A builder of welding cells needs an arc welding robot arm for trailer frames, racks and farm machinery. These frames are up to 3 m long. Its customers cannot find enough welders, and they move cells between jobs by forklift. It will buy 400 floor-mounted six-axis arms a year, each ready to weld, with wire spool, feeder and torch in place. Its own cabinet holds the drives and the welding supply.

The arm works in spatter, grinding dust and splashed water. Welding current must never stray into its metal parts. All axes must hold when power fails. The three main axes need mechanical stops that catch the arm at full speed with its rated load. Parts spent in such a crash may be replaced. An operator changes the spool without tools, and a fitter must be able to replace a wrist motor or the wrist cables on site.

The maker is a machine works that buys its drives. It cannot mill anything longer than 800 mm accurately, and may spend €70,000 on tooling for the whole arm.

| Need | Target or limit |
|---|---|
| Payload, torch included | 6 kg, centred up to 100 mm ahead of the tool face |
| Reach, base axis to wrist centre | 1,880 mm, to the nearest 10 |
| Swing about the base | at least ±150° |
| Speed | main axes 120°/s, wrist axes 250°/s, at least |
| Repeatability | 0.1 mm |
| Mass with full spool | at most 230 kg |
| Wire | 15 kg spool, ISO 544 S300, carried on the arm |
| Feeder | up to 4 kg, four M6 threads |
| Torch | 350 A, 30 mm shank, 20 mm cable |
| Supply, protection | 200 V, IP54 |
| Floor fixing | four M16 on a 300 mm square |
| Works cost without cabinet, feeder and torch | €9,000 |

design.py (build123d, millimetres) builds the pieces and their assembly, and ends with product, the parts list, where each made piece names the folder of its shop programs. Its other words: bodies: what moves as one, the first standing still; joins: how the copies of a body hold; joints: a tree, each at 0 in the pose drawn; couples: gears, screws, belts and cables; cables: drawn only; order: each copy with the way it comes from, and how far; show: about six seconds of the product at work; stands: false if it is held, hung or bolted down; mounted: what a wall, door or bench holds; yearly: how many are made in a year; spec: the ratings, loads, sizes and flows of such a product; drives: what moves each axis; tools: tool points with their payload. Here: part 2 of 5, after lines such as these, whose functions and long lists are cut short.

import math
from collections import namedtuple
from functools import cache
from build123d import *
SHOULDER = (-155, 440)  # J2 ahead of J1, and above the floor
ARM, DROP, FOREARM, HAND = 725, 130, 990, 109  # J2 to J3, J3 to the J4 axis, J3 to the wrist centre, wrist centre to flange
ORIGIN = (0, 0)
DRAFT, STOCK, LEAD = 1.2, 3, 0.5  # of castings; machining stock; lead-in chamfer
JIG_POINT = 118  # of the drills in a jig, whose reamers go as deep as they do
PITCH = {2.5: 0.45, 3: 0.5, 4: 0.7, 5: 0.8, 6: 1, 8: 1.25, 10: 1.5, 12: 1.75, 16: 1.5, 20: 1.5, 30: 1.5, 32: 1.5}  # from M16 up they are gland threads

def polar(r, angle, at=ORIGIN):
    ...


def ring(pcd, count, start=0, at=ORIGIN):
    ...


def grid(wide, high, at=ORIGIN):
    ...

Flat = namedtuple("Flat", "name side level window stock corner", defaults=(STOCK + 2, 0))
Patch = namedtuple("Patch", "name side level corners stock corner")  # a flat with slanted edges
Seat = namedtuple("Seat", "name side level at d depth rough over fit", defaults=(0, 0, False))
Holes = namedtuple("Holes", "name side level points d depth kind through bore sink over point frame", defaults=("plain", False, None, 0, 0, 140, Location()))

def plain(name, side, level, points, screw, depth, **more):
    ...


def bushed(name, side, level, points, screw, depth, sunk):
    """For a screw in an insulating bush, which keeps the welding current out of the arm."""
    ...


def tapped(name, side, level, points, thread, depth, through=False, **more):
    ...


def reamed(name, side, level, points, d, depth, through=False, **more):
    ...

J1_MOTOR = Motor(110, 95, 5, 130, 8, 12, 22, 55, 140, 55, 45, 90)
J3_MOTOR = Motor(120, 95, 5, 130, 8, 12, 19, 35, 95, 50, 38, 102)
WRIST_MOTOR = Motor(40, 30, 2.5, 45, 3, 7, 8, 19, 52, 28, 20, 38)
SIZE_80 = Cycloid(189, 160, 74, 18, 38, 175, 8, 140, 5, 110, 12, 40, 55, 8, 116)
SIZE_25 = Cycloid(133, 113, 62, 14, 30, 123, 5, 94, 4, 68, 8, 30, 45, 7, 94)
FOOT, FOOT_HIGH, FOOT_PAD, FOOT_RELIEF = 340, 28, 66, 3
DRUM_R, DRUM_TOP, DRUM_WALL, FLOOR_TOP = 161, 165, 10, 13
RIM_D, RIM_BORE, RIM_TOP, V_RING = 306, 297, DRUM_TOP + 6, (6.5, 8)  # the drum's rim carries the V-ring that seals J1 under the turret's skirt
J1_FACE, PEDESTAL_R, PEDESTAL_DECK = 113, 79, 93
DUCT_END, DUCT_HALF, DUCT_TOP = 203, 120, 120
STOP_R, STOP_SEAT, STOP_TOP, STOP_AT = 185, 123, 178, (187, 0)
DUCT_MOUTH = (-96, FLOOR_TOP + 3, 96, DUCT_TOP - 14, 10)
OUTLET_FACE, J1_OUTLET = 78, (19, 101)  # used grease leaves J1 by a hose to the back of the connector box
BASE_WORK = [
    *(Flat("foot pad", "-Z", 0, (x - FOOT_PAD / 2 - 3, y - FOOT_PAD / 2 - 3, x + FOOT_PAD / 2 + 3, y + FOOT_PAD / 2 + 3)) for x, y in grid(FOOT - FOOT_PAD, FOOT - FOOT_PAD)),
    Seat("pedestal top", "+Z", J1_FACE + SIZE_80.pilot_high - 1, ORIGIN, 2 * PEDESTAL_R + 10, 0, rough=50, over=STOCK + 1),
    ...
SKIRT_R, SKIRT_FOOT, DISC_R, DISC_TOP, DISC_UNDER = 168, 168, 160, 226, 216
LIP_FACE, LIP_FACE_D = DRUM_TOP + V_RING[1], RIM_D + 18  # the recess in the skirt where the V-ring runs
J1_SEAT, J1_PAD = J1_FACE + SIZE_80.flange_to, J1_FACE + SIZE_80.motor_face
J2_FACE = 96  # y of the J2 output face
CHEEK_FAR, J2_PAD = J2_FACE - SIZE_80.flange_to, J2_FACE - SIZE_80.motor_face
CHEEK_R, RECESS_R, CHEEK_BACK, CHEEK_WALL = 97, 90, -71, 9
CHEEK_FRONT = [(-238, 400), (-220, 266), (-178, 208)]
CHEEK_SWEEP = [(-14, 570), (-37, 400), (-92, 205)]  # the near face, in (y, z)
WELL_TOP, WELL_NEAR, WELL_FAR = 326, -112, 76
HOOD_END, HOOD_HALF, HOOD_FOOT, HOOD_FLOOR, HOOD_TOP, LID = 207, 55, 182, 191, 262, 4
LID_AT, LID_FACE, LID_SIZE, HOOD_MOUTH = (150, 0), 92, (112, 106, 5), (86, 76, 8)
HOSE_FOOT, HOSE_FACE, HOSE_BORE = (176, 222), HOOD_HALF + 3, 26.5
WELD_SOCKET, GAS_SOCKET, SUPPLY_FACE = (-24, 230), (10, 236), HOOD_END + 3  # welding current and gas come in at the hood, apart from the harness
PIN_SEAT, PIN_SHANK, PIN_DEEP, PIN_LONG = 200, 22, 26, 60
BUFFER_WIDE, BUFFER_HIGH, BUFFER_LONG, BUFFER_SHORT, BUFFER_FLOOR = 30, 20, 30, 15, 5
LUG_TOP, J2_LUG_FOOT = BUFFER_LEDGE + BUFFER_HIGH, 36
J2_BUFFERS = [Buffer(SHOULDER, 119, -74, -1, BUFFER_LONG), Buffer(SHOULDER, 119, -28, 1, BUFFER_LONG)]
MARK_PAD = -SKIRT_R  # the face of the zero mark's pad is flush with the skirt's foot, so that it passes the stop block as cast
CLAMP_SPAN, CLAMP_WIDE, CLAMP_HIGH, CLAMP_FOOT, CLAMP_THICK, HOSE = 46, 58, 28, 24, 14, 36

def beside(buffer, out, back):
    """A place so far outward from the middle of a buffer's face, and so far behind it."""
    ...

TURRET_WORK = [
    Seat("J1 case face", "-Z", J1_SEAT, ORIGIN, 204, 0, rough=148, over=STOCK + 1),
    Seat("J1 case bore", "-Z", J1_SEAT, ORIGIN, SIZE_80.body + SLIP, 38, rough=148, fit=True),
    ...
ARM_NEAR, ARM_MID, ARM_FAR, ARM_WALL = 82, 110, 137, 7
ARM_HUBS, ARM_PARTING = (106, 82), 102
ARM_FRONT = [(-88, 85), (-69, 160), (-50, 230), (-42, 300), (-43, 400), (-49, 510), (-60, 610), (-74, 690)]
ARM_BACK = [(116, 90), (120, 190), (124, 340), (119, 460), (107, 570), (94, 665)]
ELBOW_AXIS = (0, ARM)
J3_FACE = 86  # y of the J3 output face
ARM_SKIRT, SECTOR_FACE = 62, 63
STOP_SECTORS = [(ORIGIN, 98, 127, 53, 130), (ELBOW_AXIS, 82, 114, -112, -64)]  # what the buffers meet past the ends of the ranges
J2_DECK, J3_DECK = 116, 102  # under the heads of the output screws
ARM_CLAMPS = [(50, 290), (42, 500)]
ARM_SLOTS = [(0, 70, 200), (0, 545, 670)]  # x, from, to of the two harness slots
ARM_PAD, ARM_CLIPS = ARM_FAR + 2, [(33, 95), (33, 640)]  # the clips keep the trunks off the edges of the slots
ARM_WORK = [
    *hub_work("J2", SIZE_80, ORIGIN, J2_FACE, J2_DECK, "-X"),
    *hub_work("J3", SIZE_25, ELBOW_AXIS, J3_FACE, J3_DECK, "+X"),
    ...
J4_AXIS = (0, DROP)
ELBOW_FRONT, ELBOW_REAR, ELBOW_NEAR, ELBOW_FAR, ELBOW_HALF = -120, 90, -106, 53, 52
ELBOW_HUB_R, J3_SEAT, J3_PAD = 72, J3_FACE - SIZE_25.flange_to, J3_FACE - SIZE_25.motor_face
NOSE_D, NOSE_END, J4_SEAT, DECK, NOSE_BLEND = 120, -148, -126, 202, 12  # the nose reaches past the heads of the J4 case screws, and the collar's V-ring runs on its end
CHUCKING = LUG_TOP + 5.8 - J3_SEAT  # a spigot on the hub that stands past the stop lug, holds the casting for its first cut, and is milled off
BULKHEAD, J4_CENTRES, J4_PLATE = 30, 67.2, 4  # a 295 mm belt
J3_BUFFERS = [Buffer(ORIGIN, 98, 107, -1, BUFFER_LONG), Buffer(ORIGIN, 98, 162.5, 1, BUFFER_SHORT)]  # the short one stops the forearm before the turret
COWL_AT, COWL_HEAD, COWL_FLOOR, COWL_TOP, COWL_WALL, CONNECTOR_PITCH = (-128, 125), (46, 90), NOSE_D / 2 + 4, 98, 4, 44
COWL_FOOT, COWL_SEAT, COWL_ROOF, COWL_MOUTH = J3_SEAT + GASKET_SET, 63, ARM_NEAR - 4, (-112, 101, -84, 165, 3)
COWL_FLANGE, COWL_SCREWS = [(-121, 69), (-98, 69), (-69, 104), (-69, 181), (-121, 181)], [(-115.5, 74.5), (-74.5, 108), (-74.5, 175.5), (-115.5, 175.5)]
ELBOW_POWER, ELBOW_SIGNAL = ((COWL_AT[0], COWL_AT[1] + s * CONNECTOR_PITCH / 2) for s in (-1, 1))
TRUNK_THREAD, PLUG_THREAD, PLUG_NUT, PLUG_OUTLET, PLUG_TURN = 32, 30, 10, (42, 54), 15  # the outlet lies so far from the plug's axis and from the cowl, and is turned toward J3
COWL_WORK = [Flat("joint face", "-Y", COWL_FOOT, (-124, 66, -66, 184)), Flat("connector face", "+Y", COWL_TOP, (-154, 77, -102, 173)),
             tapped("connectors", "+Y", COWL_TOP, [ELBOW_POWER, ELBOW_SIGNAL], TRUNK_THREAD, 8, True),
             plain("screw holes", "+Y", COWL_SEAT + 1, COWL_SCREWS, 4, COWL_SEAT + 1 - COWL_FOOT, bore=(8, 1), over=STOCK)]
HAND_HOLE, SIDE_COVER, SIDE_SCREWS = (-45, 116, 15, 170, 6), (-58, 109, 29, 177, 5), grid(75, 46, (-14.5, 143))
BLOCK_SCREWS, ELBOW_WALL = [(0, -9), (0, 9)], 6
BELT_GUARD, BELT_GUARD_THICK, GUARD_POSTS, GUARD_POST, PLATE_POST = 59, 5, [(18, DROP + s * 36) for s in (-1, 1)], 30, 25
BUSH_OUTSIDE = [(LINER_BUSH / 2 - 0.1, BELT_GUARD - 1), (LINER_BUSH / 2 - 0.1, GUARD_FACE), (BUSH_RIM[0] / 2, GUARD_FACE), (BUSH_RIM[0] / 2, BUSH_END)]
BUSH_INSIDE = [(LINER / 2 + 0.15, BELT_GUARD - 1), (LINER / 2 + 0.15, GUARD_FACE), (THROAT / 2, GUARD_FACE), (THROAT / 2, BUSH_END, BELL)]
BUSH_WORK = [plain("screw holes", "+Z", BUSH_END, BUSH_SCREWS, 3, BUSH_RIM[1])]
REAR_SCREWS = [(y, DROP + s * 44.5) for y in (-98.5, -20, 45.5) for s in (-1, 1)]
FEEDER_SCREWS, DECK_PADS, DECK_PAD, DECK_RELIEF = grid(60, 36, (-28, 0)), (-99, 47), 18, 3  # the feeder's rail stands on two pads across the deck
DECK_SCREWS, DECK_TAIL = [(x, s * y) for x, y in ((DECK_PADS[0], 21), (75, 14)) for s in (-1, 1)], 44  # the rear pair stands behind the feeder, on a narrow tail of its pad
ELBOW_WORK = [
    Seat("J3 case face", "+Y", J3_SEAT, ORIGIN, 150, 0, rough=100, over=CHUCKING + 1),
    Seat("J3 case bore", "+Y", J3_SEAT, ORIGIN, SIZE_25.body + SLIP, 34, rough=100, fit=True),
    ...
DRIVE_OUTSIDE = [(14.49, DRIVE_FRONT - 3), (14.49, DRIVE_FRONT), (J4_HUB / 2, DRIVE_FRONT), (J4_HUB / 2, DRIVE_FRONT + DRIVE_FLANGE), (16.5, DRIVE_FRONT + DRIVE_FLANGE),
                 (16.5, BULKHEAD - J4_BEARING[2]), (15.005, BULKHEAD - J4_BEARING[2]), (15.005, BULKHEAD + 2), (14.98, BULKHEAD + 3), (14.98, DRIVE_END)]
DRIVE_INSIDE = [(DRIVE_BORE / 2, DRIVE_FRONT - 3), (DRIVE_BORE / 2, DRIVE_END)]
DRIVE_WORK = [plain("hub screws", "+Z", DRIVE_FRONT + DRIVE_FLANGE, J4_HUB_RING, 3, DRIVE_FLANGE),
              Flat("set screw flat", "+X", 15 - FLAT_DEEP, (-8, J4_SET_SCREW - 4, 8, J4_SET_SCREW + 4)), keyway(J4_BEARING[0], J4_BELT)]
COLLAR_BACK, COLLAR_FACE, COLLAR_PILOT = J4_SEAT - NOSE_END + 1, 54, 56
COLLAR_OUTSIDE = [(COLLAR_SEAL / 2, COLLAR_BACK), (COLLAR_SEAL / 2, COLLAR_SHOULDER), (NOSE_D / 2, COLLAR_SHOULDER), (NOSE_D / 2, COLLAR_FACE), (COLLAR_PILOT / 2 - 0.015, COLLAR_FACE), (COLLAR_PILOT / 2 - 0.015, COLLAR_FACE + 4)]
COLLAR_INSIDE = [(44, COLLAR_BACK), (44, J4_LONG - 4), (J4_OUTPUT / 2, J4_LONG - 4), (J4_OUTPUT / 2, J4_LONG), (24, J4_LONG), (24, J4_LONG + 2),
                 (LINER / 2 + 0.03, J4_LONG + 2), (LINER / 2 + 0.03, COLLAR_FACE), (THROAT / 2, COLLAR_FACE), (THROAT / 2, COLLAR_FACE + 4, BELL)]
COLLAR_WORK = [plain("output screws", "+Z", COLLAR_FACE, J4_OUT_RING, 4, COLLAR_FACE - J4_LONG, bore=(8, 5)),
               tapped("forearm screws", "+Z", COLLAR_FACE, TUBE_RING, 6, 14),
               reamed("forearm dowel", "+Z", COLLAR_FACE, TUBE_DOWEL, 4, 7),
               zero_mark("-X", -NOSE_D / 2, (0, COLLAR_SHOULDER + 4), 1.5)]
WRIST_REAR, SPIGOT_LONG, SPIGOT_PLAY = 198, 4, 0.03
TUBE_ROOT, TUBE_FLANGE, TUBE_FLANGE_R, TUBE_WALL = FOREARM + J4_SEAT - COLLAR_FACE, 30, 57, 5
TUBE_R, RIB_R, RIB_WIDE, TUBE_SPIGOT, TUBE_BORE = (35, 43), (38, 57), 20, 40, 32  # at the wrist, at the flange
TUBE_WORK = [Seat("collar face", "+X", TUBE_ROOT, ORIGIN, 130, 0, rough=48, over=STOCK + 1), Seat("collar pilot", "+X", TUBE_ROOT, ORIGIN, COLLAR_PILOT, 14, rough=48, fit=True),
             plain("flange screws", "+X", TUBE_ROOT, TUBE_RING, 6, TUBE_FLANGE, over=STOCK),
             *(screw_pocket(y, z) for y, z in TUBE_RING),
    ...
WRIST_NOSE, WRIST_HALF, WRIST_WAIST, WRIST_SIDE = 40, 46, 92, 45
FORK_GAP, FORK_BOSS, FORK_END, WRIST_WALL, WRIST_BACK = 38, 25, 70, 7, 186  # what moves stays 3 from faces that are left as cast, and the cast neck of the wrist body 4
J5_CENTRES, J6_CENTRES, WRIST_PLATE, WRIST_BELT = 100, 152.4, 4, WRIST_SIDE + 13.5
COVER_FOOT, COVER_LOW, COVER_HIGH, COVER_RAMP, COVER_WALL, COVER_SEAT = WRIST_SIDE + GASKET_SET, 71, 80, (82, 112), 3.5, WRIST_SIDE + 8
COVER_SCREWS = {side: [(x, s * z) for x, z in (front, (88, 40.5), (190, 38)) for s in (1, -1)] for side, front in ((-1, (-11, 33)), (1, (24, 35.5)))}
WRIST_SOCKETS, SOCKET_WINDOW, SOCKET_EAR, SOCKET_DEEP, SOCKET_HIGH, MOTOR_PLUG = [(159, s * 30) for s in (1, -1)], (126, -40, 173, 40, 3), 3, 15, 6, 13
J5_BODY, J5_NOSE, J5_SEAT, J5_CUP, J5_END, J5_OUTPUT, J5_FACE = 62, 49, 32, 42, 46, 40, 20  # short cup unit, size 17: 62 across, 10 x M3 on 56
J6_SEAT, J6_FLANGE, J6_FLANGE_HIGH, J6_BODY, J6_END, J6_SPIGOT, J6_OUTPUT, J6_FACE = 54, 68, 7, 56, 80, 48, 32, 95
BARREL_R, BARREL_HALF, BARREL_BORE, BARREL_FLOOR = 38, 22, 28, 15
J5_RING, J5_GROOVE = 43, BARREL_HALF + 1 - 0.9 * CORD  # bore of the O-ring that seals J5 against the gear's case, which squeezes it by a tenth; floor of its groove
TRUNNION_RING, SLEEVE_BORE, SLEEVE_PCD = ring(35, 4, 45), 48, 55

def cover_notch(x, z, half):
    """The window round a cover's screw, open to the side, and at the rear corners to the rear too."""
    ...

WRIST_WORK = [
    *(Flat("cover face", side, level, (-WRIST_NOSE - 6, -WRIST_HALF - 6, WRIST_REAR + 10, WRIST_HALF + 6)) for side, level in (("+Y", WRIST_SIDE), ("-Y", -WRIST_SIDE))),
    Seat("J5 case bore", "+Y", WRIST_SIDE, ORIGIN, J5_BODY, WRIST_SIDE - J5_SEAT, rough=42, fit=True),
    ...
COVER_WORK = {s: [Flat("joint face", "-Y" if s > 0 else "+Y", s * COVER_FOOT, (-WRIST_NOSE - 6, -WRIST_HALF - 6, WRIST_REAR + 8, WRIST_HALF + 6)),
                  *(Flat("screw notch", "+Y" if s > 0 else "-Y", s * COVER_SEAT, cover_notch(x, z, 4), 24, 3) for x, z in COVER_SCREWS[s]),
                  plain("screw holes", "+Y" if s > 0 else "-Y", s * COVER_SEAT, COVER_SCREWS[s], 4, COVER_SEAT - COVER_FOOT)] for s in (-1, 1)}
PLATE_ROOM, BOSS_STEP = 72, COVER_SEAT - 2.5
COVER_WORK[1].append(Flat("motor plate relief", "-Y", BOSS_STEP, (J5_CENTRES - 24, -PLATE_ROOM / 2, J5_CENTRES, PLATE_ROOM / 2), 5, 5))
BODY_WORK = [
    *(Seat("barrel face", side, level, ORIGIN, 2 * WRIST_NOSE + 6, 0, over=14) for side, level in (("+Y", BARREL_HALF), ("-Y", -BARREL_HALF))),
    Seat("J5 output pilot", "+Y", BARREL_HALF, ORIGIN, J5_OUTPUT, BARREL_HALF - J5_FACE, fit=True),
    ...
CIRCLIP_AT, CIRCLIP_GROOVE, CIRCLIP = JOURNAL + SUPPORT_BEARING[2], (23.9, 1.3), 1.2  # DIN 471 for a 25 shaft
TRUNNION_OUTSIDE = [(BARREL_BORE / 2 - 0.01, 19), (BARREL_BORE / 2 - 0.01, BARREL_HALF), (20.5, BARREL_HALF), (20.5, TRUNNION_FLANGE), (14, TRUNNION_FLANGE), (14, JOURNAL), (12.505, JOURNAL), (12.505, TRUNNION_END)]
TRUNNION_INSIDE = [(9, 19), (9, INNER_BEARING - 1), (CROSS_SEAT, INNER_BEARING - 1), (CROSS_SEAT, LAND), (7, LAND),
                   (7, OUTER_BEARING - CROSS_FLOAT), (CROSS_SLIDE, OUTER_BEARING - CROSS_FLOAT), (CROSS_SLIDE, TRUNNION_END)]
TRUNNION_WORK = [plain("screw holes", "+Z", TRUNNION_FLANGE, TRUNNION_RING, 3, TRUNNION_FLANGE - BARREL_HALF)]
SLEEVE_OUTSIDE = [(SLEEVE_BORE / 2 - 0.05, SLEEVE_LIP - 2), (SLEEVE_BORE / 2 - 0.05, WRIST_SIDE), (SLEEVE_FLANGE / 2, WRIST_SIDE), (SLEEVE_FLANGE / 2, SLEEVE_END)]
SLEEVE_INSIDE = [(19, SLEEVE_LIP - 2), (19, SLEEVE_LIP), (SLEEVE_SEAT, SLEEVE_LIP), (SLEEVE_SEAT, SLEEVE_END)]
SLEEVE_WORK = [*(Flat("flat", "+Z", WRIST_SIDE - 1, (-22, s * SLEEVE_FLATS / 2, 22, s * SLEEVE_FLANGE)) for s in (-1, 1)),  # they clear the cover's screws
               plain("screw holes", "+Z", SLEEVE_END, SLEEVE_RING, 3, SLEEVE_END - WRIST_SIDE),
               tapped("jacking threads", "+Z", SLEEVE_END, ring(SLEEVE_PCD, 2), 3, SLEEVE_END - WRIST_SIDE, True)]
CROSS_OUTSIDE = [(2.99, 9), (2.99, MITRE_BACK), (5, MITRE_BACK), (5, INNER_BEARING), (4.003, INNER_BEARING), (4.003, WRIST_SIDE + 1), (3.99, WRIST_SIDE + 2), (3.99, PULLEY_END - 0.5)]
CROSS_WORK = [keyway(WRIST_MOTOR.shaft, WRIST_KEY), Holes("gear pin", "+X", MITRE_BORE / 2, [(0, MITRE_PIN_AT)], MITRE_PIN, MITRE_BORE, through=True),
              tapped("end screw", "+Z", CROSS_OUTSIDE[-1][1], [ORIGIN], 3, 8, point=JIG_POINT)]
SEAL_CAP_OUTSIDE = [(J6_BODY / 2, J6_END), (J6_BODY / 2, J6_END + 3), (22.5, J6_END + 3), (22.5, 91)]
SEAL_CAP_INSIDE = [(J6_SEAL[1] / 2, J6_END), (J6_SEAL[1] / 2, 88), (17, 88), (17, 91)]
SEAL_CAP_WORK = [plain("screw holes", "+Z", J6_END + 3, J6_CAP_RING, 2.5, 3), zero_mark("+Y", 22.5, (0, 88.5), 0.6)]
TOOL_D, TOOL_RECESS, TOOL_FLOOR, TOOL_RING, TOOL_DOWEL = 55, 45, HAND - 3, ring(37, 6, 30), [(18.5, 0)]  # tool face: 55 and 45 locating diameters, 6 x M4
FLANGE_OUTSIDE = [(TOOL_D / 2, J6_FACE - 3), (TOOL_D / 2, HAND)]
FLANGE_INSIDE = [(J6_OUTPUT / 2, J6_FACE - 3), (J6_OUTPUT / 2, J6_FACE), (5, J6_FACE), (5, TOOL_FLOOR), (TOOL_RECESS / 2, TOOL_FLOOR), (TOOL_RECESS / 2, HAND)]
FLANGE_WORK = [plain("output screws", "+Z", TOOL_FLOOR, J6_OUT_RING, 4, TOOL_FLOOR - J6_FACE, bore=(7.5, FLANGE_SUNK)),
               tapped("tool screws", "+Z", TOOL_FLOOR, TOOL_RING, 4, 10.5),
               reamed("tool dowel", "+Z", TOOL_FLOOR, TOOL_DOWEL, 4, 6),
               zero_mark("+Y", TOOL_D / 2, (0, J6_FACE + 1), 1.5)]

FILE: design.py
DISC_D, DISC_RIM = 60, 5  # the insulating disc covers the whole flange and stands out past it
BRACKET_BACK = HAND + DISC_RIM
DISC_END, DISC_PILOT = BRACKET_BACK + 2, TOOL_RECESS / 2 - 0.03
DISC_OUTSIDE = [(DISC_PILOT, TOOL_FLOOR + 0.3), (DISC_PILOT, HAND), (DISC_D / 2, HAND), (DISC_D / 2, BRACKET_BACK), (DISC_PILOT, BRACKET_BACK), (DISC_PILOT, DISC_END)]
DISC_INSIDE = [(5, DISC_OUTSIDE[0][1]), (5, DISC_END)]
DISC_WORK = [Holes("bush holes", "+Z", DISC_END, TOOL_RING, 6.2, DISC_END - TOOL_FLOOR, through=True), Holes("dowel hole", "+Z", DISC_END, TOOL_DOWEL, 4.1, DISC_END - TOOL_FLOOR, through=True)]

# ---------------------------------------------------------------- torch and its bracket: x away from the tool axis
BRACKET_THICK, BRACKET_WIDE, BRACKET_HEEL, BRACKET_KNEE, BRACKET_TOE, BRACKET_ROUND = 12, 50, -25, 111, 222, 12
TORCH_OFFSET, TORCH_SHANK, TORCH_CLAMP = 137, 30, (50, 46, 34)
CLAMP_MID = BRACKET_TOE - TORCH_CLAMP[2] / 2
TORCH_SCREWS, CLAMP_DOWELS = grid(32, 20, (0, CLAMP_MID)), [(s * 16, CLAMP_MID) for s in (-1, 1)]
# The torch is held by its insulating jacket, so clamp and bracket are dead; a notch in the jacket's collar takes a pin that clocks the bent neck
JACKET_BACK, JACKET_END, TORCH_CORE, TORCH_PIN = 183, BRACKET_TOE + 6, 24, 19
TOOL_BUSH, FEEDER_BUSH = 6, 14  # how deep the insulating bushes sit
NECK_KNEE, NECK_BEND, NECK_R, NECK_LEG = 390, 25, 60, 60
TORCH_BRACKET_WORK = [Seat("disc recess", "-Z", BRACKET_BACK, ORIGIN, TOOL_RECESS, DISC_END + 0.3 - BRACKET_BACK, fit=True),
                      bushed("flange screws", "+Z", BRACKET_BACK + BRACKET_THICK, TOOL_RING, 4, BRACKET_THICK, TOOL_BUSH),
                      Holes("dowel hole", "-Z", DISC_END, TOOL_DOWEL, 4.05, 4.5),
                      plain("clamp screws", "-X", BRACKET_KNEE - BRACKET_THICK, TORCH_SCREWS, 5, BRACKET_THICK, sink=11.2),
                      reamed("clamp dowels", "+X", BRACKET_KNEE, CLAMP_DOWELS, 4.05, 5, point=JIG_POINT)]
TORCH_CLAMP_WORK = [Seat("torch bore", "+Z", BRACKET_TOE, (TORCH_OFFSET, 0), TORCH_SHANK, TORCH_CLAMP[2] + 0.5, fit=True),
                    tapped("bracket screws", "-X", BRACKET_KNEE, TORCH_SCREWS, 5, 11),
                    reamed("bracket dowels", "-X", BRACKET_KNEE, CLAMP_DOWELS, 4, 6, point=JIG_POINT),
                    reamed("torch pin", "+Z", BRACKET_TOE, [(TORCH_OFFSET - TORCH_PIN, 0)], 4, 8),
                    tapped("set screw", "-Y", -TORCH_CLAMP[1] / 2, [(TORCH_OFFSET, CLAMP_MID)], 8, 8, True)]

# ---------------------------------------------------------------- feeder and spool
RAIL_FROM, RAIL_TO, RAIL_WIDE, RAIL_TOP, FEEDER_FOOT, WIRE_LINE = -108, 184, 60, DECK + 20, DECK + 28, 308
RAIL_CLAMP = 171
RAIL_CLAMP_SCREWS = [(RAIL_CLAMP, s * CLAMP_SPAN / 2) for s in (-1, 1)]
RAIL_WORK = [*(Flat("lightening pocket", "-Z", RAIL_TOP - 6, (x0, -22, x1, 22), 15, 8) for x0, x1 in ((14, 64), (88, 160))),
             bushed("feeder screws", "-Z", DECK, FEEDER_SCREWS, 6, RAIL_TOP - DECK, FEEDER_BUSH),
             plain("deck screws", "+Z", RAIL_TOP, DECK_SCREWS, 6, RAIL_TOP - DECK, bore=(11, 7)),
             tapped("hose clamp screws", "+Z", RAIL_TOP, RAIL_CLAMP_SCREWS, 5, 12)]
CLAMP_WORK = [Seat("hose seat", "+X", CLAMP_FOOT / 2, (0, CLAMP_HIGH), HOSE - 0.5, CLAMP_FOOT + 0.5),
              *(Flat("relief", side, s * CLAMP_THICK / 2, (-CLAMP_WIDE / 2 - 8, 5, CLAMP_WIDE / 2 + 8, CLAMP_HIGH + 8), 6) for side, s in (("+X", 1), ("-X", -1))),
              plain("screw holes", "-Z", 0, [(0, s * CLAMP_SPAN / 2) for s in (-1, 1)], 5, CLAMP_HIGH)]
SPOOL_AT, SPOOL_D, SPOOL_WIDE, SPOOL_BORE, SPOOL_BACK = (157, 404), 320, 100, 52, -138  # 52 mm bore and drive hole of a standard wire spool
SPOOL_PLATE, GUARD_SHEET, GUARD_R, GUARD_DEEP, GUARD_GAP = 8, 2, 173, 122, (-23, 44)
GUARD_BACK = WELL_NEAR - SPOOL_PLATE
HUB_SCREWS = ring(54, 4, 45, SPOOL_AT)
STRIP_KNEE, STRIP_ANGLE, STRIP_FOLD, STRIP_WIDE, STRIP_LONG, STRIP_TAB, STRIP_EYE, STRIP_SHEET = (327, 586), 28, 60, 30, 153, 98, 82, 6
STRIP_HOLES = (115, 141)  # from the fold
STRIP_SCREWS = [polar(-r, STRIP_ANGLE, STRIP_KNEE) for r in STRIP_HOLES]
HUB_D, RETAINER_DEEP, RETAINER_FLOOR = 50, 16, 8  # for ISO 544 spools S300, of bore 50.5 to 53 and 100 to 103 wide
RETAINER_OUTSIDE = [(22, -RETAINER_DEEP), (22, 0), (30, 0), (30, 5)]
RETAINER_INSIDE = [(4.5, -RETAINER_DEEP), (4.5, -RETAINER_FLOOR), (18, -RETAINER_FLOOR), (18, 5)]
PIN_OUTSIDE = [(5, -PIN_LONG), (PIN_SHANK / 2, -4), (12.5, -2.5), (12.5, 0), (PIN_SHANK / 2 + 0.02, 0), (PIN_SHANK / 2 + 0.02, PIN_DEEP)]


# ================================================================ modelling helpers
SKETCH_ON = {"X": Plane.YZ, "Y": Plane.XZ, "Z": Plane.XY}
CUT, KEEP = Mode.SUBTRACT, Mode.INTERSECT


def spot(axis, level, at=ORIGIN):
    return Vector({"X": (level, *at), "Y": (at[0], level, at[1]), "Z": (*at, level)}[axis[-1]])


def way(side):
    return spot(side, -1 if side[0] == "-" else 1)


def facing(side, level, at=ORIGIN, x=None):
    """The place on a face whose z points out of that side."""
    return Plane(spot(side, level, at), way(x or ("+Y" if side[-1] == "X" else "+X")), way(side)).location


def outline(*corners):
    """A polygon; a corner's third number is its radius."""
    with BuildSketch() as sketch:
        Polygon(*[c[:2] for c in corners], align=None)
        for x, y, *radius in corners:
            if radius and radius[0]:
                fillet(sketch.vertices().sort_by_distance((x, y, 0))[0], radius[0])
    return sketch.face()


def window(u0, v0, u1, v1, radius=0):
    return outline((u0, v0, radius), (u1, v0, radius), (u1, v1, radius), (u0, v1, radius))


def oblong(wide, high, radius=0, at=ORIGIN):
    return window(at[0] - wide / 2, at[1] - high / 2, at[0] + wide / 2, at[1] + high / 2, radius)


def circle(d, at=ORIGIN):
    with BuildSketch() as sketch, Locations(at):
        Circle(d / 2)
    return sketch.face()


def laid(axis, level, face):
    return Pos(spot(axis, level)) * (SKETCH_ON[axis] * face)


def pad(axis, face, start, end, draft=0, mode=Mode.ADD):
    """Extrudes an outline along an axis; with draft it narrows toward the end."""
    direction, face = spot(axis, math.copysign(1, end - start)), laid(axis, start, face)
    return extrude(face if face.normal_at().dot(direction) > 0 else -face, abs(end - start), taper=draft, mode=mode)


def parted(axis, face, low, high, parting=0):
    """A cast form, drafted both ways from its parting."""
    pad(axis, face, parting, low, DRAFT)
    pad(axis, face, parting, high, DRAFT)


def rods(axis, d, start, end, points=(ORIGIN,), mode=Mode.ADD):
    with Locations(*(facing("+" + axis, (start + end) / 2, at) for at in points)):
        Cylinder(d / 2, abs(end - start), mode=mode)


def turned(axis, profile, at=ORIGIN, mode=Mode.ADD):
    """Revolves a section of (radius, level) corners about an axis."""
    place = facing("+" + axis, 0, at)
    revolve(place * (Plane.XZ * outline(*profile)), Axis(place), mode=mode)


def eased(profile, hollow=False):
    """A turned contour with its outer corners chamfered: lead-ins at both ends and at every step. A corner with a third number is rounded instead."""
    out, sign = [], -1 if hollow else 1
    for k, (r, z, *radius) in enumerate(profile):
        before, after = profile[k - 1][0] if k else r - 9 * sign, profile[k + 1][0] if k + 1 < len(profile) else r - 9 * sign
        if radius:
            out.append((r, z, *radius))
        elif sign * (r - before) > 0.9 and (k == 0 or profile[k - 1][1] == z):
            out += [(r - sign * 0.4, z), (r, z + 0.4)]
        elif sign * (r - after) > 0.9 and (k + 1 == len(profile) or profile[k + 1][1] == z):
            out += [(r, z - 0.4), (r - sign * 0.4, z)]
        else:
            out.append((r, z))
    return out


def lathe_section(outside, inside=None):
    return eased(outside) + (eased(inside, True) if inside else [(0, outside[0][1]), (0, outside[-1][1])])[::-1]


def drill_size(holes):
    return {"plain": holes.d, "tap": round(round((holes.d - PITCH.get(holes.d, 0)) * 10 + 0.01) / 10, 2), "ream": holes.d - 0.2}[holes.kind]


def drill_depth(holes):
    """How far the drill's full diameter goes."""
    if holes.kind == "tap":
        return holes.depth + 2.5 * PITCH[holes.d]
    return holes.depth + (0.5 if holes.through else 1 if holes.kind == "ream" else 0)


def cutter(work):
    """The room that one seat or hole takes, below z = 0."""
    if isinstance(work, Seat):
        r, lead = work.d / 2, LEAD * work.fit
        corners = [(0, work.over), (r + lead, work.over), (r + lead, 0), (r, -lead), (r, -work.depth), (0, -work.depth)]
    else:
        r, core, deep = work.d / 2, drill_size(work) / 2, drill_depth(work)
        full = work.depth + 2 * PITCH[work.d] * work.through if work.kind == "tap" else deep if work.through or work.point == JIG_POINT else work.depth
        mouth = [(work.bore[0] / 2, work.over), (work.bore[0] / 2, -work.bore[1]), (r, -work.bore[1])] if work.bore else [(work.sink / 2, 0), (r, r - work.sink / 2)] if work.sink else [(r, work.over)]
        corners = [(0, work.over), *mouth, (r, -full), (core, -full), (core, -deep), (0, -deep - core / math.tan(math.radians(work.point / 2)))]
    with BuildPart() as room:
        turned("Z", list(dict.fromkeys(corners)))
    return room.part


def removed(work):
    """What one feature takes away, in place."""
    if isinstance(work, (Flat, Patch)):
        face = window(*work.window, work.corner) if isinstance(work, Flat) else outline(*((*at, work.corner) for at in work.corners))
        return [pad(work.side[1], face, work.level, work.level + work.stock * (1 if work.side[0] == "+" else -1), mode=Mode.PRIVATE)]
    tool = cutter(work)
    if isinstance(work, Seat):
        return [facing(work.side, work.level, work.at) * tool]
    return [work.frame * facing(work.side, work.level, at) * tool for at in work.points]


def machine(features):
    """Faces first, then bores, then holes."""
    for kind in (Flat, Patch, Seat, Holes):
        if rooms := [room for work in features if isinstance(work, kind) for room in removed(work)]:
            add(rooms, mode=CUT)


def edges_at(part, axis, level):
    return part.edges().filter_by(lambda e: all(abs((e @ t).dot(spot(axis, 1)) - level) < 1e-4 for t in (0, 0.4, 1)))


# ================================================================ castings: a body with its stock, less its cored rooms, then machined
def base_body():
    with BuildPart() as body:
        pad("Z", oblong(FOOT, FOOT, 20), FOOT_RELIEF, FOOT_HIGH, DRAFT)
        fillet(edges_at(body, "Z", FOOT_HIGH), 3)
        for at in grid(FOOT - FOOT_PAD, FOOT - FOOT_PAD):
            pad("Z", oblong(FOOT_PAD, FOOT_PAD, 20, at), FOOT_RELIEF, -STOCK, 3)
        turned("Z", [(0, FOOT_RELIEF), (DRUM_R + 5, FOOT_RELIEF), (DRUM_R + 4, FOOT_HIGH - 1), (DRUM_R, FOOT_HIGH + 3, 4), (DRUM_R - 3, DRUM_TOP + 2),
                     (RIM_D / 2 + STOCK, RIM_TOP + STOCK), (0, RIM_TOP + STOCK)])
        add(duct_body())
        pad("Z", window(DRUM_R - 18, -56, DUCT_END - 0.5, 56, 4), DUCT_TOP - 2, STOP_SEAT + STOCK, 3)
    return body.part


def duct_body():
    with BuildPart() as duct:
        pad("Z", window(60, -DUCT_HALF - 2, DUCT_END + STOCK + 1.5, DUCT_HALF + 2, 3), FOOT_RELIEF, DUCT_TOP, DRAFT)
        fillet(edges_at(duct, "Z", DUCT_TOP), 0.5)
    return duct.part


def base_rooms():
    trough, top = DRUM_R - DRUM_WALL, J1_FACE + SIZE_80.pilot_high - 1 + STOCK
    with BuildPart() as rooms:  # the harness trough round the pedestal, its duct, and the room for the reducer's screws
        pad("Z", window(90, -DUCT_HALF + 10, DUCT_END - 24, DUCT_HALF - 10, 8), FLOOR_TOP + 1, DUCT_TOP - 12)
        pad("X", window(*DUCT_MOUTH), DUCT_END - 30, DUCT_END + 12)
        rods("Z", 2 * trough - 20, 0, DUCT_TOP, mode=CUT)
        turned("Z", [(PEDESTAL_R + 4, FLOOR_TOP, 6), (trough, FLOOR_TOP, 3), (trough - 1, DRUM_TOP - 24), (RIM_BORE / 2, DRUM_TOP - 8), (RIM_BORE / 2, RIM_TOP + 8), (0, RIM_TOP + 8),
                     (0, J1_FACE - 13), (25, J1_FACE - 13, 3), (27.5, top), (PEDESTAL_R, top)])
        turned("Z", [(0, -8), (72, -8), (68, PEDESTAL_DECK - 2, 2.5), (0, PEDESTAL_DECK - 2)])
        rods("X", 16, OUTLET_FACE, OUTLET_FACE + 8, [J1_OUTLET])
        rods("X", 16, OUTLET_FACE - 6, OUTLET_FACE, [J1_OUTLET], CUT)
    return rooms.part


def make_base():
    with BuildPart() as base:
        add(base_body())
        add(base_rooms(), mode=CUT)
        turned("Z", [(0, RIM_TOP), (RIM_D / 2 - LEAD, RIM_TOP), (RIM_D / 2, RIM_TOP - LEAD), (RIM_D / 2, DRUM_TOP), (DRUM_R, DRUM_TOP), (DRUM_R, RIM_TOP + 8), (0, RIM_TOP + 8)], mode=CUT)
        machine(BASE_WORK)
    return base.part


def neck_outline(inset=0, bevel=0):
    """The cheek below the shoulder ring; bevel sets its front edges back."""
    (x0, z0), (x1, z1), (x2, z2) = CHEEK_FRONT
    return outline((x0 + inset + 1.6 * bevel, z0), (x1 + inset + bevel, z1 + inset / 3, 20 - inset), (x2 + inset / 2 + 0.3 * bevel, z2 + inset), (CHEEK_BACK - inset - bevel / 16, z2 + inset + bevel / 16), (CHEEK_BACK - inset - bevel / 16, z0))


def beyond_sweep(inset=0):
    """All that lies outside the cheek's swept near face."""
    points = [(y + inset, z) for y, z in CHEEK_SWEEP]
    with BuildSketch() as sketch:
        with BuildLine():
            ThreePointArc(*points)
            Polyline(points[2], (-130, points[2][1]), (-130, points[0][1]), points[0])
        make_face()
    return sketch.face()


def stop_lug(buffers, foot):
    """The block between two buffers, with its stock."""
    half, (first, second) = BUFFER_WIDE / 2 + 1, buffers
    with BuildPart() as lug:
        pad("Y", outline(*((*beside(b, out, b.long - STOCK), 3) for b, out in ((first, -half), (first, half + 2), (second, half + 2), (second, -half)))), foot, LUG_TOP + STOCK, DRAFT)
    return lug.part


def cheek_lug():
    with BuildPart() as lug:
        add(stop_lug(J2_BUFFERS, J2_LUG_FOOT))
        pad("Z", outline((CHEEK_BACK - 4, J2_LUG_FOOT - 1), (CHEEK_BACK + 26, J2_LUG_FOOT - 1), (CHEEK_BACK + 26, J2_LUG_FOOT + 29)), 300, 400, mode=CUT)  # clears the corner of the J1 motor
    return lug.part


def cheek_body():
    x, z = SHOULDER
    with BuildPart() as cheek:
        pad("Y", neck_outline(), 0, CHEEK_FAR - 1, DRAFT)
        fillet(edges_at(cheek, "Y", CHEEK_FAR - 1), 4)
        loft([laid("Y", y, neck_outline(inset, bevel)) for y, inset, bevel in ((0, 0, 0), (-30, 0.7, 0), (-96, 0.7, 24))], ruled=True)
        turned("Y", [(0, -70), (CHEEK_R - 1.5, -70), (CHEEK_R, 0), (CHEEK_R - 1.3, CHEEK_FAR + STOCK), (0, CHEEK_FAR + STOCK)], SHOULDER)
        parted("Y", outline((x - 40, z + 86), (CHEEK_BACK - 1, z + 134, 20), (CHEEK_BACK - 1, z + 30)), -30, 5)  # lifting eye
        eye = outline((x + 18, z + 98), (CHEEK_BACK - 10, z + 120, 12), (CHEEK_BACK - 10, z + 68))
        pad("Y", eye, 0, -31, -3, CUT)
        pad("Y", eye, 0, 6, -3, CUT)
        pad("X", beyond_sweep(), -270, -40, mode=CUT)
        turned("Y", [(0, -6), (RECESS_R - 1, -6, 2), (RECESS_R + 0.5, -75), (0, -75)], SHOULDER, CUT)
        pad("Y", outline(*(polar(r, a + 90 * k, SHOULDER) for k in range(4) for r, a in ((85, 36), (85, 54)))), -5, J2_PAD - STOCK, 3)
        for s in (-1, 1):
            pad("Y", oblong(24, 18, 4, (x, z + s * 75)), -5, -10, 3)  # bosses of the grease ports
        add(cheek_lug())
        turned("Y", [(0, 8), (76, 8, 6), (77.5, CHEEK_FAR + 8), (0, CHEEK_FAR + 8)], SHOULDER, CUT)
    return cheek.part


def turret_body():
    with BuildPart() as body:
        turned("Z", [(0, J1_SEAT - STOCK), (CHEEK_R, J1_SEAT - STOCK), (CHEEK_R, SKIRT_FOOT), (SKIRT_R, SKIRT_FOOT), (DISC_R, DISC_TOP - 1, 5), (0, DISC_TOP + 3)])
        add(cheek_body())
        pad("Z", outline((-78, -62), (-32, WELL_NEAR + 1, 6), (88, WELL_NEAR + 1, 16), (91, 0), (89, WELL_FAR, 12), (-74, WELL_FAR, 6), (-80, 0)), DISC_TOP - 6, WELL_TOP)  # the well of the J1 motor
        pad("Y", window(-27, 238, 66, 318, 6), WELL_NEAR + 2, WELL_NEAR - STOCK, 3)
        parted("Y", window(84, HOOD_FOOT, HOOD_END + 1, HOOD_TOP + STOCK + 0.5, 3), -HOOD_HALF, HOOD_HALF)
        pad("Y", circle(45, HOSE_FOOT), HOOD_HALF - 1, HOSE_FACE + STOCK, 3)
        parted("Y", window(HOOD_END - 4, 212, SUPPLY_FACE + STOCK, 252, 2), -42, 26)  # pad of the welding socket and gas union
        parted("Y", window(-STOP_R - 17, PIN_SEAT - STOCK, -DISC_R + 2, PIN_SEAT + 42, 4), -24, 24)  # boss of the stop pin
        pad("Y", outline((-15, SKIRT_FOOT + 1), (15, SKIRT_FOOT + 1), (15, 202, 14), (-15, 202, 14)), -DISC_R + 2, MARK_PAD, 3)  # zero mark pad
    return body.part


def cheek_room():
    with BuildPart() as room:
        loft([laid("Y", y, neck_outline(CHEEK_WALL, bevel)) for y, bevel in ((CHEEK_FAR - 1 - CHEEK_WALL, 0), (-28, 0), (-94, 24))], ruled=True)
        pad("X", beyond_sweep(CHEEK_WALL), -270, -40, mode=CUT)
        rods("Y", 2 * CHEEK_R + 4, -100, 60, [SHOULDER], CUT)
        add(cheek_lug(), mode=CUT)
        pad("Z", window(-260, -100, -40, 60), 200, DISC_TOP + 10, mode=CUT)
        pad("X", window(-10, 286, 40, 374, 5), -250, -222)  # the window in the cheek's front
        pad("X", window(-10, 286, 40, 356, 5), -223, -208)
    return room.part


def turret_rooms():
    with BuildPart() as rooms:
        turned("Z", [(CHEEK_R + 0.5, SKIRT_FOOT - 5), (RIM_D / 2 + 2, SKIRT_FOOT - 5), (DISC_R - 5.5, DISC_UNDER, 3), (CHEEK_R + 0.5, DISC_UNDER, 8)])
        turned("Z", [(0, J1_SEAT - 8), (77.5, J1_SEAT - 8), (76, J1_PAD - 26, 8), (0, J1_PAD - 26)])
        pad("Z", window(100, -HOOD_HALF + 8, HOOD_END - 8, HOOD_HALF - 8, 8), HOOD_FLOOR, HOOD_TOP - 16)
        pad("Z", oblong(*HOOD_MOUTH, LID_AT), HOOD_TOP - 18, HOOD_TOP + 10)
        add(well_room())
        add(cheek_room())
    return rooms.part


def well_room():
    with BuildPart() as room:
        pad("Z", outline((-64, -62, 6), (-26, WELL_NEAR + 14, 6), (80, WELL_NEAR + 14, 10), (80, 69, 6), (-64, 69, 6)), DISC_TOP, WELL_TOP + 8)
        pad("Z", oblong(J1_MOTOR.frame, J1_MOTOR.frame, 12), DISC_TOP - 1, J1_PAD + STOCK, mode=CUT)
    return room.part


def make_turret():
    with BuildPart() as turret:
        add(turret_body())
        add(turret_rooms(), mode=CUT)
        turned("Z", [(RIM_D / 2, DRUM_TOP), (LIP_FACE_D / 2, DRUM_TOP), (LIP_FACE_D / 2, LIP_FACE), (RIM_D / 2, LIP_FACE)], mode=CUT)
        machine(TURRET_WORK)
    return turret.part


def arm_outline(inset=0):
    low, high = (r - inset for r in ARM_HUBS)
    ends = [polar(low, 168), polar(high, 192, ELBOW_AXIS), polar(high, 9, ELBOW_AXIS), polar(low, -8)]
    with BuildSketch() as sketch:
        with BuildLine():
            Spline(ends[0], *((x + inset, z) for x, z in ARM_FRONT[:-1]), ends[1], tangents=[polar(1, 78), polar(1, 102)])
            ThreePointArc(ends[1], polar(high, 100, ELBOW_AXIS), ends[2])
            Spline(ends[2], *((x - inset, z) for x, z in ARM_BACK[::-1]), ends[3], tangents=[polar(1, -81), polar(1, -98)])
            ThreePointArc(ends[3], polar(low, -90), ends[0])
        make_face()
    return sketch.face()


def sector(at, inner, outer, start, end):
    with BuildSketch() as sketch:
        with BuildLine():
            for r, other, a, b in ((outer, inner, start, end), (inner, outer, end, start)):
                ThreePointArc(polar(r, a, at), polar(r, (a + b) / 2, at), polar(r, b, at))
                Line(polar(r, b, at), polar(other, b, at))
        make_face()
    return sketch.face()


def arm_body():
    with BuildPart() as body:
        loft([laid("Y", y, arm_outline(inset)) for y, inset in ((ARM_NEAR, 0.5), (ARM_PARTING, 0), (ARM_FAR, 0.8))], ruled=True)
        fillet(edges_at(body, "Y", ARM_FAR), 7)
        fillet(edges_at(body, "Y", ARM_NEAR), 3)
        for unit, at, face, deck, pocket in ((SIZE_80, ORIGIN, J2_FACE, J2_DECK, 90), (SIZE_25, ELBOW_AXIS, J3_FACE, J3_DECK, 66)):
            skirt, floor = unit.flange / 2 + 7, face - unit.pilot_high - STOCK
            turned("Y", [(0, ARM_NEAR + 2), (skirt, ARM_NEAR + 2), (skirt - 0.6, ARM_SKIRT, 1.5), (0, ARM_SKIRT)], at)
            turned("Y", [(0, ARM_SKIRT - 1), (skirt - 8.5, ARM_SKIRT - 1), (skirt - 9.5, floor, 3), (22, floor), (20, face + 5, 2), (0, face + 5)], at, CUT)
            turned("Y", [(0, deck + 2), (pocket - 1, deck + 2, 6), (pocket, ARM_FAR + 1), (0, ARM_FAR + 1)], at, CUT)
        for at, inner, outer, start, end in STOP_SECTORS:
            loft([laid("Y", y, sector(at, inner + g, outer - g, start + g / 2, end - g / 2)) for y, g in ((ARM_NEAR + 3.5, 0), (SECTOR_FACE, 0.6))], ruled=True)
        for at in ARM_CLAMPS:
            pad("Y", oblong(CLAMP_WIDE + 6, CLAMP_FOOT + 6, 5, at), ARM_FAR - 1, ARM_PAD + STOCK, 3)
    return body.part

def arm_rooms():
    with BuildPart() as rooms:
        pad("Y", arm_outline(ARM_WALL + 1), ARM_NEAR + ARM_WALL, ARM_FAR - ARM_WALL)
        fillet(rooms.edges().filter_by(lambda e: abs((e @ 0).Y - (e @ 1).Y) < 1e-4), 4)
        for at, r, below in ((ORIGIN, ARM_HUBS[0], -1), (ELBOW_AXIS, ARM_HUBS[1], 1)):
            rods("Y", 2 * r, ARM_NEAR, ARM_FAR, [at], CUT)
            pad("Y", oblong(300, 200, at=(0, at[1] + below * 55)), ARM_NEAR, ARM_FAR, mode=CUT)
        rods("Y", 18, ARM_FAR - 12, ARM_FAR, ARM_CLIPS[1:], CUT)
        for x, start, end in ARM_SLOTS:
            pad("Y", window(x - 24, start, x + 24, end, 12), J2_DECK + 4, ARM_FAR + 6)
    return rooms.part


def make_lower_arm():
    with BuildPart() as arm:
        add(arm_body())
        add(arm_rooms(), mode=CUT)
        machine(ARM_WORK)
    return arm.part


def elbow_deck():
    with BuildPart() as deck:
        parted("Y", outline((-114, DROP + 44), (88, DROP + 44), (84, DECK + STOCK + 0.5), (-108, DECK + STOCK + 0.5)), -60, 60)
        pad("X", outline((-62, DROP + 42), (52, DROP + 42), (34, DECK + 6), (-32, DECK + 6)), -120, 90, mode=KEEP)
    return deck.part


def nose_blend():
    """Where the nose runs into the front wall of the box."""
    r, toe = NOSE_D / 2 - 0.5, NOSE_D / 2 + NOSE_BLEND + 2
    with BuildPart() as blend:
        turned("X", [(0, NOSE_END), (r, NOSE_END), (r, ELBOW_FRONT, NOSE_BLEND), (toe, ELBOW_FRONT), (toe, ELBOW_FRONT + 2), (0, ELBOW_FRONT + 2)], J4_AXIS)
        pad("Y", window(NOSE_END - 5, DROP - ELBOW_HALF + 2, ELBOW_FRONT + 8, DROP + ELBOW_HALF - 2), 0, -toe - 1, DRAFT, KEEP)
    return blend.part


def elbow_body():
    low, high = DROP - ELBOW_HALF, DROP + ELBOW_HALF
    with BuildPart() as body:
        parted("Y", window(ELBOW_FRONT - 2, low - 1, ELBOW_REAR + STOCK + 1.5, high + 1, 4), ELBOW_NEAR, ELBOW_FAR)
        fillet(edges_at(body, "Y", ELBOW_NEAR) + edges_at(body, "Y", ELBOW_FAR), 1.5)
        add(elbow_deck())
        turned("X", [(0, NOSE_END - STOCK), (NOSE_D / 2, NOSE_END - STOCK), (NOSE_D / 2, ELBOW_FRONT + 6), (NOSE_D / 2 - 8, ELBOW_FRONT + 12), (0, ELBOW_FRONT + 13)], J4_AXIS)
        add(nose_blend())
        parted("Y", outline((-127, low + 4), (-127, 62, 6), (-45, -42), (62, 0), (66, low + 4)), -5, ELBOW_FAR - 1)  # gusset
        turned("Y", [(0, -6), (ELBOW_HUB_R - 0.2, -6), (ELBOW_HUB_R, 0), (ELBOW_HUB_R - 1.4, J3_SEAT + STOCK), (63.2, J3_SEAT + STOCK), (62.5, J3_SEAT + CHUCKING), (0, J3_SEAT + CHUCKING)])
        parted("Y", oblong(J3_MOTOR.frame + 1, J3_MOTOR.frame + 1, 16), J3_PAD - STOCK, 18)
        for boss in (cowl_outline(), window(-80, 108, 30, 178, 5)):
            pad("Y", boss, ELBOW_FAR - 3, J3_SEAT + STOCK / 2, 3)
        add(stop_lug(J3_BUFFERS, ELBOW_FAR - 3))
        turned("Y", [(0, 14), (52, 14, 5), (54.8, J3_SEAT + CHUCKING + 2), (0, J3_SEAT + CHUCKING + 2)], mode=CUT)
    return body.part


def elbow_rooms():
    near, far, low, high = ELBOW_NEAR + ELBOW_WALL, ELBOW_FAR - ELBOW_WALL, DROP - 45, DROP + 45
    with BuildPart() as rooms:
        pad("X", window(near, low, far, high, 4), ELBOW_FRONT + 8, ELBOW_REAR + 10)
        for start, end in ((-86, BULKHEAD - 16), (BULKHEAD + 6, 62)):
            pad("X", outline((-46, high - 1), (38, high - 1), (28, DECK - 10, 4), (-30, DECK - 10, 4)), start, end)
        pad("X", window(near - 1, low - 1, far + 1, high + 1), BULKHEAD - 12, BELT_GUARD - GUARD_POST, mode=CUT)
        pad("X", window(-89, low - 1, -42, high + 1), BULKHEAD - 3, BULKHEAD + STOCK, mode=CUT)
        rods("X", 53, BULKHEAD - 3, BULKHEAD + STOCK, [J4_AXIS], CUT)
        rods("X", 13, ELBOW_REAR - 18, ELBOW_REAR + 12, REAR_SCREWS, CUT)
        for opening in (HAND_HOLE, COWL_MOUTH):
            pad("Y", window(*opening), far - 1, J3_SEAT + 8)
        pad("X", window(near, DROP - 32, -28, DROP + 32, 3), BULKHEAD - 14, BULKHEAD + 6)  # windows for the J4 motor and the leads
        pad("X", window(29, low + 4, far - 1, high - 4, 6), BULKHEAD - 14, BULKHEAD + 6)
        rods("X", 33, BULKHEAD - 14, BULKHEAD + 6, [J4_AXIS])
        turned("X", [(0, NOSE_END - 10), (52, NOSE_END - 10), (52, J4_SEAT - STOCK), (31, J4_SEAT - STOCK), (31, ELBOW_FRONT + 10), (0, ELBOW_FRONT + 10)], J4_AXIS)
        pad("Y", outline((-117, low - 8, 3), (-117, 64, 3), (-76, 12, 3), (-66, 42), (-64, low - 8, 3)), -12, 23)  # the gusset's pocket
    return rooms.part


def make_elbow_housing():
    with BuildPart() as elbow:
        add(elbow_body())
        add(elbow_rooms(), mode=CUT)
        machine(ELBOW_WORK)
    return elbow.part


def cowl_outline():
    return outline(*((*at, 5) for at in COWL_FLANGE))


def cowl_body():
    (x, z), (wide, high), (_, low, mouth, top, _) = COWL_AT, COWL_HEAD, COWL_MOUTH
    nose, nape, front, rear, back, deck = x - wide / 2, x + wide / 2, COWL_FLANGE[0][0], COWL_FLANGE[2][0], mouth + COWL_WALL + 0.5, COWL_SEAT + STOCK
    with BuildPart() as body:
        parted("Z", window(front, COWL_FOOT - STOCK, rear, deck), z - high, z + high, z)
        pad("Y", cowl_outline(), COWL_FOOT - STOCK - 1, deck + 1, mode=KEEP)
        parted("Z", outline((nose, COWL_FLOOR, 3), (nape, COWL_FLOOR), (nape, COWL_TOP + STOCK, 3), (nose, COWL_TOP + STOCK, 3)), z - high / 2, z + high / 2, z)
        parted("Z", outline((nape - 2, COWL_SEAT), (back, COWL_SEAT), (back, COWL_ROOF, 10), (nape + 2, COWL_ROOF, 3), (nape - 2, COWL_ROOF + 4)), low - COWL_WALL, top + COWL_WALL, z)
    return body.part


def cowl_rooms():
    (x, z), (front, low, rear, top, _) = COWL_AT, COWL_MOUTH
    half, reach, floor, roof = COWL_HEAD[0] / 2 - COWL_WALL - 0.5, COWL_HEAD[1] / 2 - COWL_WALL, COWL_FLOOR + COWL_WALL + 0.5, COWL_ROOF - COWL_WALL - 0.5
    with BuildPart() as rooms:
        pad("Z", window(x - half, floor, x + half, COWL_TOP - 8, 2), z - reach, z + reach)
        pad("Z", outline((front, J3_SEAT - 8), (rear, J3_SEAT - 8), (rear, roof, 6), (front + 7.5, roof), (front, roof + 7.5), (front - 12, roof), (front, roof - 12)), low, top)
        rods("Y", TRUNK_THREAD - 8, COWL_TOP - 9, COWL_TOP + 10, [ELBOW_POWER, ELBOW_SIGNAL])
    return rooms.part


def make_connector_cowl():
    with BuildPart() as cowl:
        add(cowl_body())
        add(cowl_rooms(), mode=CUT)
        machine(COWL_WORK)
    return cowl.part


def tube_ribs():
    with BuildPart() as ribs:
        w, x0, x1 = RIB_WIDE / 2, WRIST_REAR - STOCK, TUBE_ROOT - TUBE_FLANGE + 1
        arms = [((30, -w - 2.5), (60, -w + 1), (60, w - 1), (30, w + 2.5), (w + 2.5, w + 2.5))]
        pad("X", outline(*((u * c - v * s, u * s + v * c) for c, s in ((1, 0), (0, 1), (-1, 0), (0, -1)) for u, v in arms[0])), x0, x1)
        turned("X", [(0, x0), (RIB_R[0], x0), (RIB_R[0] + 13, 560), (RIB_R[1] - 0.3, x1), (0, x1)], mode=KEEP)
    return ribs.part


def tube_body():
    x0, x1 = WRIST_REAR - STOCK, TUBE_ROOT - TUBE_FLANGE
    with BuildPart() as body:
        turned("X", [(0, x0 - SPIGOT_LONG), (TUBE_SPIGOT / 2 + STOCK, x0 - SPIGOT_LONG), (TUBE_SPIGOT / 2 + STOCK, x0), (TUBE_R[0], x0), (TUBE_R[1], x1 - 0.4), (TUBE_FLANGE_R, x1), (TUBE_FLANGE_R, TUBE_ROOT + STOCK), (0, TUBE_ROOT + STOCK)])
        add(tube_ribs())
    return body.part


def tube_rooms():
    with BuildPart() as rooms:
        turned("X", [(0, WRIST_REAR - 14), (TUBE_BORE / 2, WRIST_REAR - 14), (TUBE_BORE / 2, WRIST_REAR + 22), (TUBE_R[0] - TUBE_WALL, WRIST_REAR + 34, 6), (TUBE_R[1] - TUBE_WALL, TUBE_ROOT - 22, 6),
                     (COLLAR_PILOT / 2 - STOCK, TUBE_ROOT - 10), (COLLAR_PILOT / 2 - STOCK, TUBE_ROOT + 10), (0, TUBE_ROOT + 10)])
    return rooms.part


def make_forearm_tube():
    with BuildPart() as tube:
        add(tube_body())
        add(tube_rooms(), mode=CUT)
        spigot, end = (TUBE_SPIGOT - SPIGOT_PLAY) / 2, WRIST_REAR - SPIGOT_LONG
        turned("X", [(0, WRIST_REAR - 10), (45, WRIST_REAR - 10), (45, WRIST_REAR), (spigot, WRIST_REAR), (spigot, end + LEAD), (spigot - LEAD, end), (0, end)], mode=CUT)
        machine(TUBE_WORK)
    return tube.part


def wrist_outline(inset=0, rear=WRIST_REAR):
    r, half = WRIST_NOSE - inset, WRIST_HALF - inset
    with BuildSketch() as sketch:
        with BuildLine():
            nose = ThreePointArc(polar(r, 93.75), (-r, 0), polar(r, -93.75))
            Polyline(nose @ 1, (WRIST_WAIST, -half), (rear - inset, -half), (rear - inset, half), (WRIST_WAIST, half), nose @ 0)
        make_face()
        fillet(sketch.vertices().filter_by(lambda v: abs(v.X - WRIST_WAIST) < 1e-4), 300)
        fillet(sketch.vertices().group_by(Axis.X)[-1], 14 - inset + rear - WRIST_REAR)
    return sketch.face()


def wrist_body():
    with BuildPart() as body:
        pad("Y", wrist_outline(), -WRIST_SIDE - STOCK, WRIST_SIDE + STOCK)
        pad("X", oblong(2 * WRIST_SIDE - 4, 76, 16), WRIST_REAR - 8, WRIST_REAR + STOCK)
    return body.part


def fork_room():
    with BuildPart() as room:
        pad("Y", outline((-52, -54), (FORK_END + 18, -54), (FORK_END, -35, 4), (FORK_END, 35, 4), (FORK_END + 18, 54), (-52, 54)), -FORK_GAP, FORK_GAP)
        for s in (-1, 1):
            rods("Y", 2 * WRIST_NOSE - 1, s * FORK_BOSS, s * WRIST_SIDE, mode=CUT)
        rods("Y", J5_NOSE - 2 * STOCK, 0, WRIST_SIDE + 10)
        rods("Y", SLEEVE_BORE - 2 * STOCK, 0, -WRIST_SIDE - 10)
    return room.part


def wrist_rooms():
    front, half = FORK_END + WRIST_WALL, WRIST_HALF - 5
    with BuildPart() as rooms:
        pad("Y", outline((front, -34, 3), (front + 18, -half, 3), (WRIST_BACK, -half, 6), (WRIST_BACK, half, 6), (front + 18, half, 3), (front, 34, 3)), -FORK_GAP + 1, FORK_GAP - 1)
        rods("Y", 10, -FORK_GAP, FORK_GAP, COVER_SCREWS[1][2:], CUT)
        pad("Y", window(front + 1, -25, WRIST_BACK - 8, 25, 3), 0, -WRIST_SIDE - 10)
        for opening in (window(front + 1, -25, J6_CENTRES, 25, 3), window(*SOCKET_WINDOW), circle(WRIST_MOTOR.cap + 11, (J6_CENTRES, 0))):
            pad("Y", opening, 0, WRIST_SIDE + 10)
        rods("X", TUBE_SPIGOT - 2 * STOCK, WRIST_BACK - 2, WRIST_REAR + 10)
        add(fork_room())
    return rooms.part


def make_wrist_housing():
    with BuildPart() as housing:
        add(wrist_body())
        add(wrist_rooms(), mode=CUT)
        machine(WRIST_WORK)
    return housing.part


def cover_form(side, wall):
    """A belt cover's outside, or with a wall its inside."""
    foot, low, high, (ramp0, ramp1) = WRIST_SIDE - 2 - bool(wall), COVER_LOW - wall, COVER_HIGH - wall, COVER_RAMP
    with BuildPart() as form:
        pad("Y", wrist_outline(wall * 0.85), side * foot, side * (high + 2), 1.2)
        profile = [(-50, high + 5), (-50, low), (ramp0, low, 12), (ramp1, high, 12), (176 - wall / 2, high, 12), (WRIST_REAR + 12 - wall, high - 20), (WRIST_REAR + 12, high + 5)]
        pad("Z", outline(*((x, side * y, *r) for x, y, *r in profile)), -60, 60, mode=CUT)
        crown = form.faces().filter_by(lambda f: f.normal_at().Y * side > 0.5)
        sides = form.faces().filter_by(lambda f: abs(f.normal_at().Y) < 0.1)
        fillet([e for e in crown.edges() if any(e.is_same(k) for k in sides.edges())], 2 if wall else 5)
    return form.part


def cover_rooms(side):
    with BuildPart() as room:
        add(cover_form(side, COVER_WALL))
        for x, z in COVER_SCREWS[side]:
            pad("Y", window(*cover_notch(x, z, 4.8), 4.7), side * 30, side * COVER_SEAT, mode=CUT)
            pad("Y", window(*cover_notch(x, z, 7), 5), side * BOSS_STEP, side * (COVER_HIGH + 3), mode=CUT)
    return room.part


def wrist_cover(side):
    with BuildPart() as cover:
        add(cover_form(side, 0))
        add(cover_rooms(side), mode=CUT)
        machine(COVER_WORK[side])
    return cover.part


def make_near_cover():
    return wrist_cover(-1)


def make_far_cover():
    return wrist_cover(1)


def barrel_body():
    with BuildPart() as body:
        half, end = BARREL_HALF + 2, J6_SEAT + 2.5
        turned("Y", [(0, -half), (BARREL_R - 0.5, -half), (BARREL_R, 0), (BARREL_R - 0.5, half), (0, half)])
        turned("X", [(0, -10), (BARREL_HALF, -10), (J6_FLANGE / 2, -36, 10), (J6_FLANGE / 2, -end), (0, -end)])
    return body.part


def barrel_rooms():
    with BuildPart() as rooms:  # room for the mitre gears
        turned("X", [(0, 6), (11, 6, 4), (12, -14), (14, -20), (14, -J6_SEAT - 10), (0, -J6_SEAT - 10)])
    return rooms.part


def make_wrist_body():
    with BuildPart() as body:
        add(barrel_body())
        add(barrel_rooms(), mode=CUT)
        machine(BODY_WORK)
        turned("Y", [(J5_RING / 2 - 0.1, J5_GROOVE), (J5_RING / 2 + 3.1, J5_GROOVE), (J5_RING / 2 + 3.1, BARREL_HALF + 1), (J5_RING / 2 - 0.1, BARREL_HALF + 1)], mode=CUT)
    return body.part


# ================================================================ turned pieces
def lathe_piece(outside, inside=None, work=()):
    with BuildPart() as piece:
        turned("Z", lathe_section(outside, inside))
        machine(work)
    return piece.part


def make_stop_pin():
    return lathe_piece(PIN_OUTSIDE)


def make_drive_tube():
    return lathe_piece(DRIVE_OUTSIDE, DRIVE_INSIDE, DRIVE_WORK)


def make_liner_bush():
    return lathe_piece(BUSH_OUTSIDE, BUSH_INSIDE, BUSH_WORK)


def make_forearm_collar():
    return lathe_piece(COLLAR_OUTSIDE, COLLAR_INSIDE, COLLAR_WORK)


def make_trunnion():
    across, wide = CIRCLIP_GROOVE
    with BuildPart() as trunnion:
        add(lathe_piece(TRUNNION_OUTSIDE, TRUNNION_INSIDE, TRUNNION_WORK))
        turned("Z", [(across / 2, CIRCLIP_AT), (across, CIRCLIP_AT), (across, CIRCLIP_AT + wide), (across / 2, CIRCLIP_AT + wide)], mode=CUT)
    return trunnion.part


def make_bearing_sleeve():
    return lathe_piece(SLEEVE_OUTSIDE, SLEEVE_INSIDE, SLEEVE_WORK)


def make_cross_shaft():
    return lathe_piece(CROSS_OUTSIDE, None, CROSS_WORK)


def make_seal_cap():
    return lathe_piece(SEAL_CAP_OUTSIDE, SEAL_CAP_INSIDE, SEAL_CAP_WORK)


def make_tool_flange():
    return lathe_piece(FLANGE_OUTSIDE, FLANGE_INSIDE, FLANGE_WORK)


def make_insulating_disc():
    return lathe_piece(DISC_OUTSIDE, DISC_INSIDE, DISC_WORK)


def make_spool_retainer():
    return lathe_piece(RETAINER_OUTSIDE, RETAINER_INSIDE)
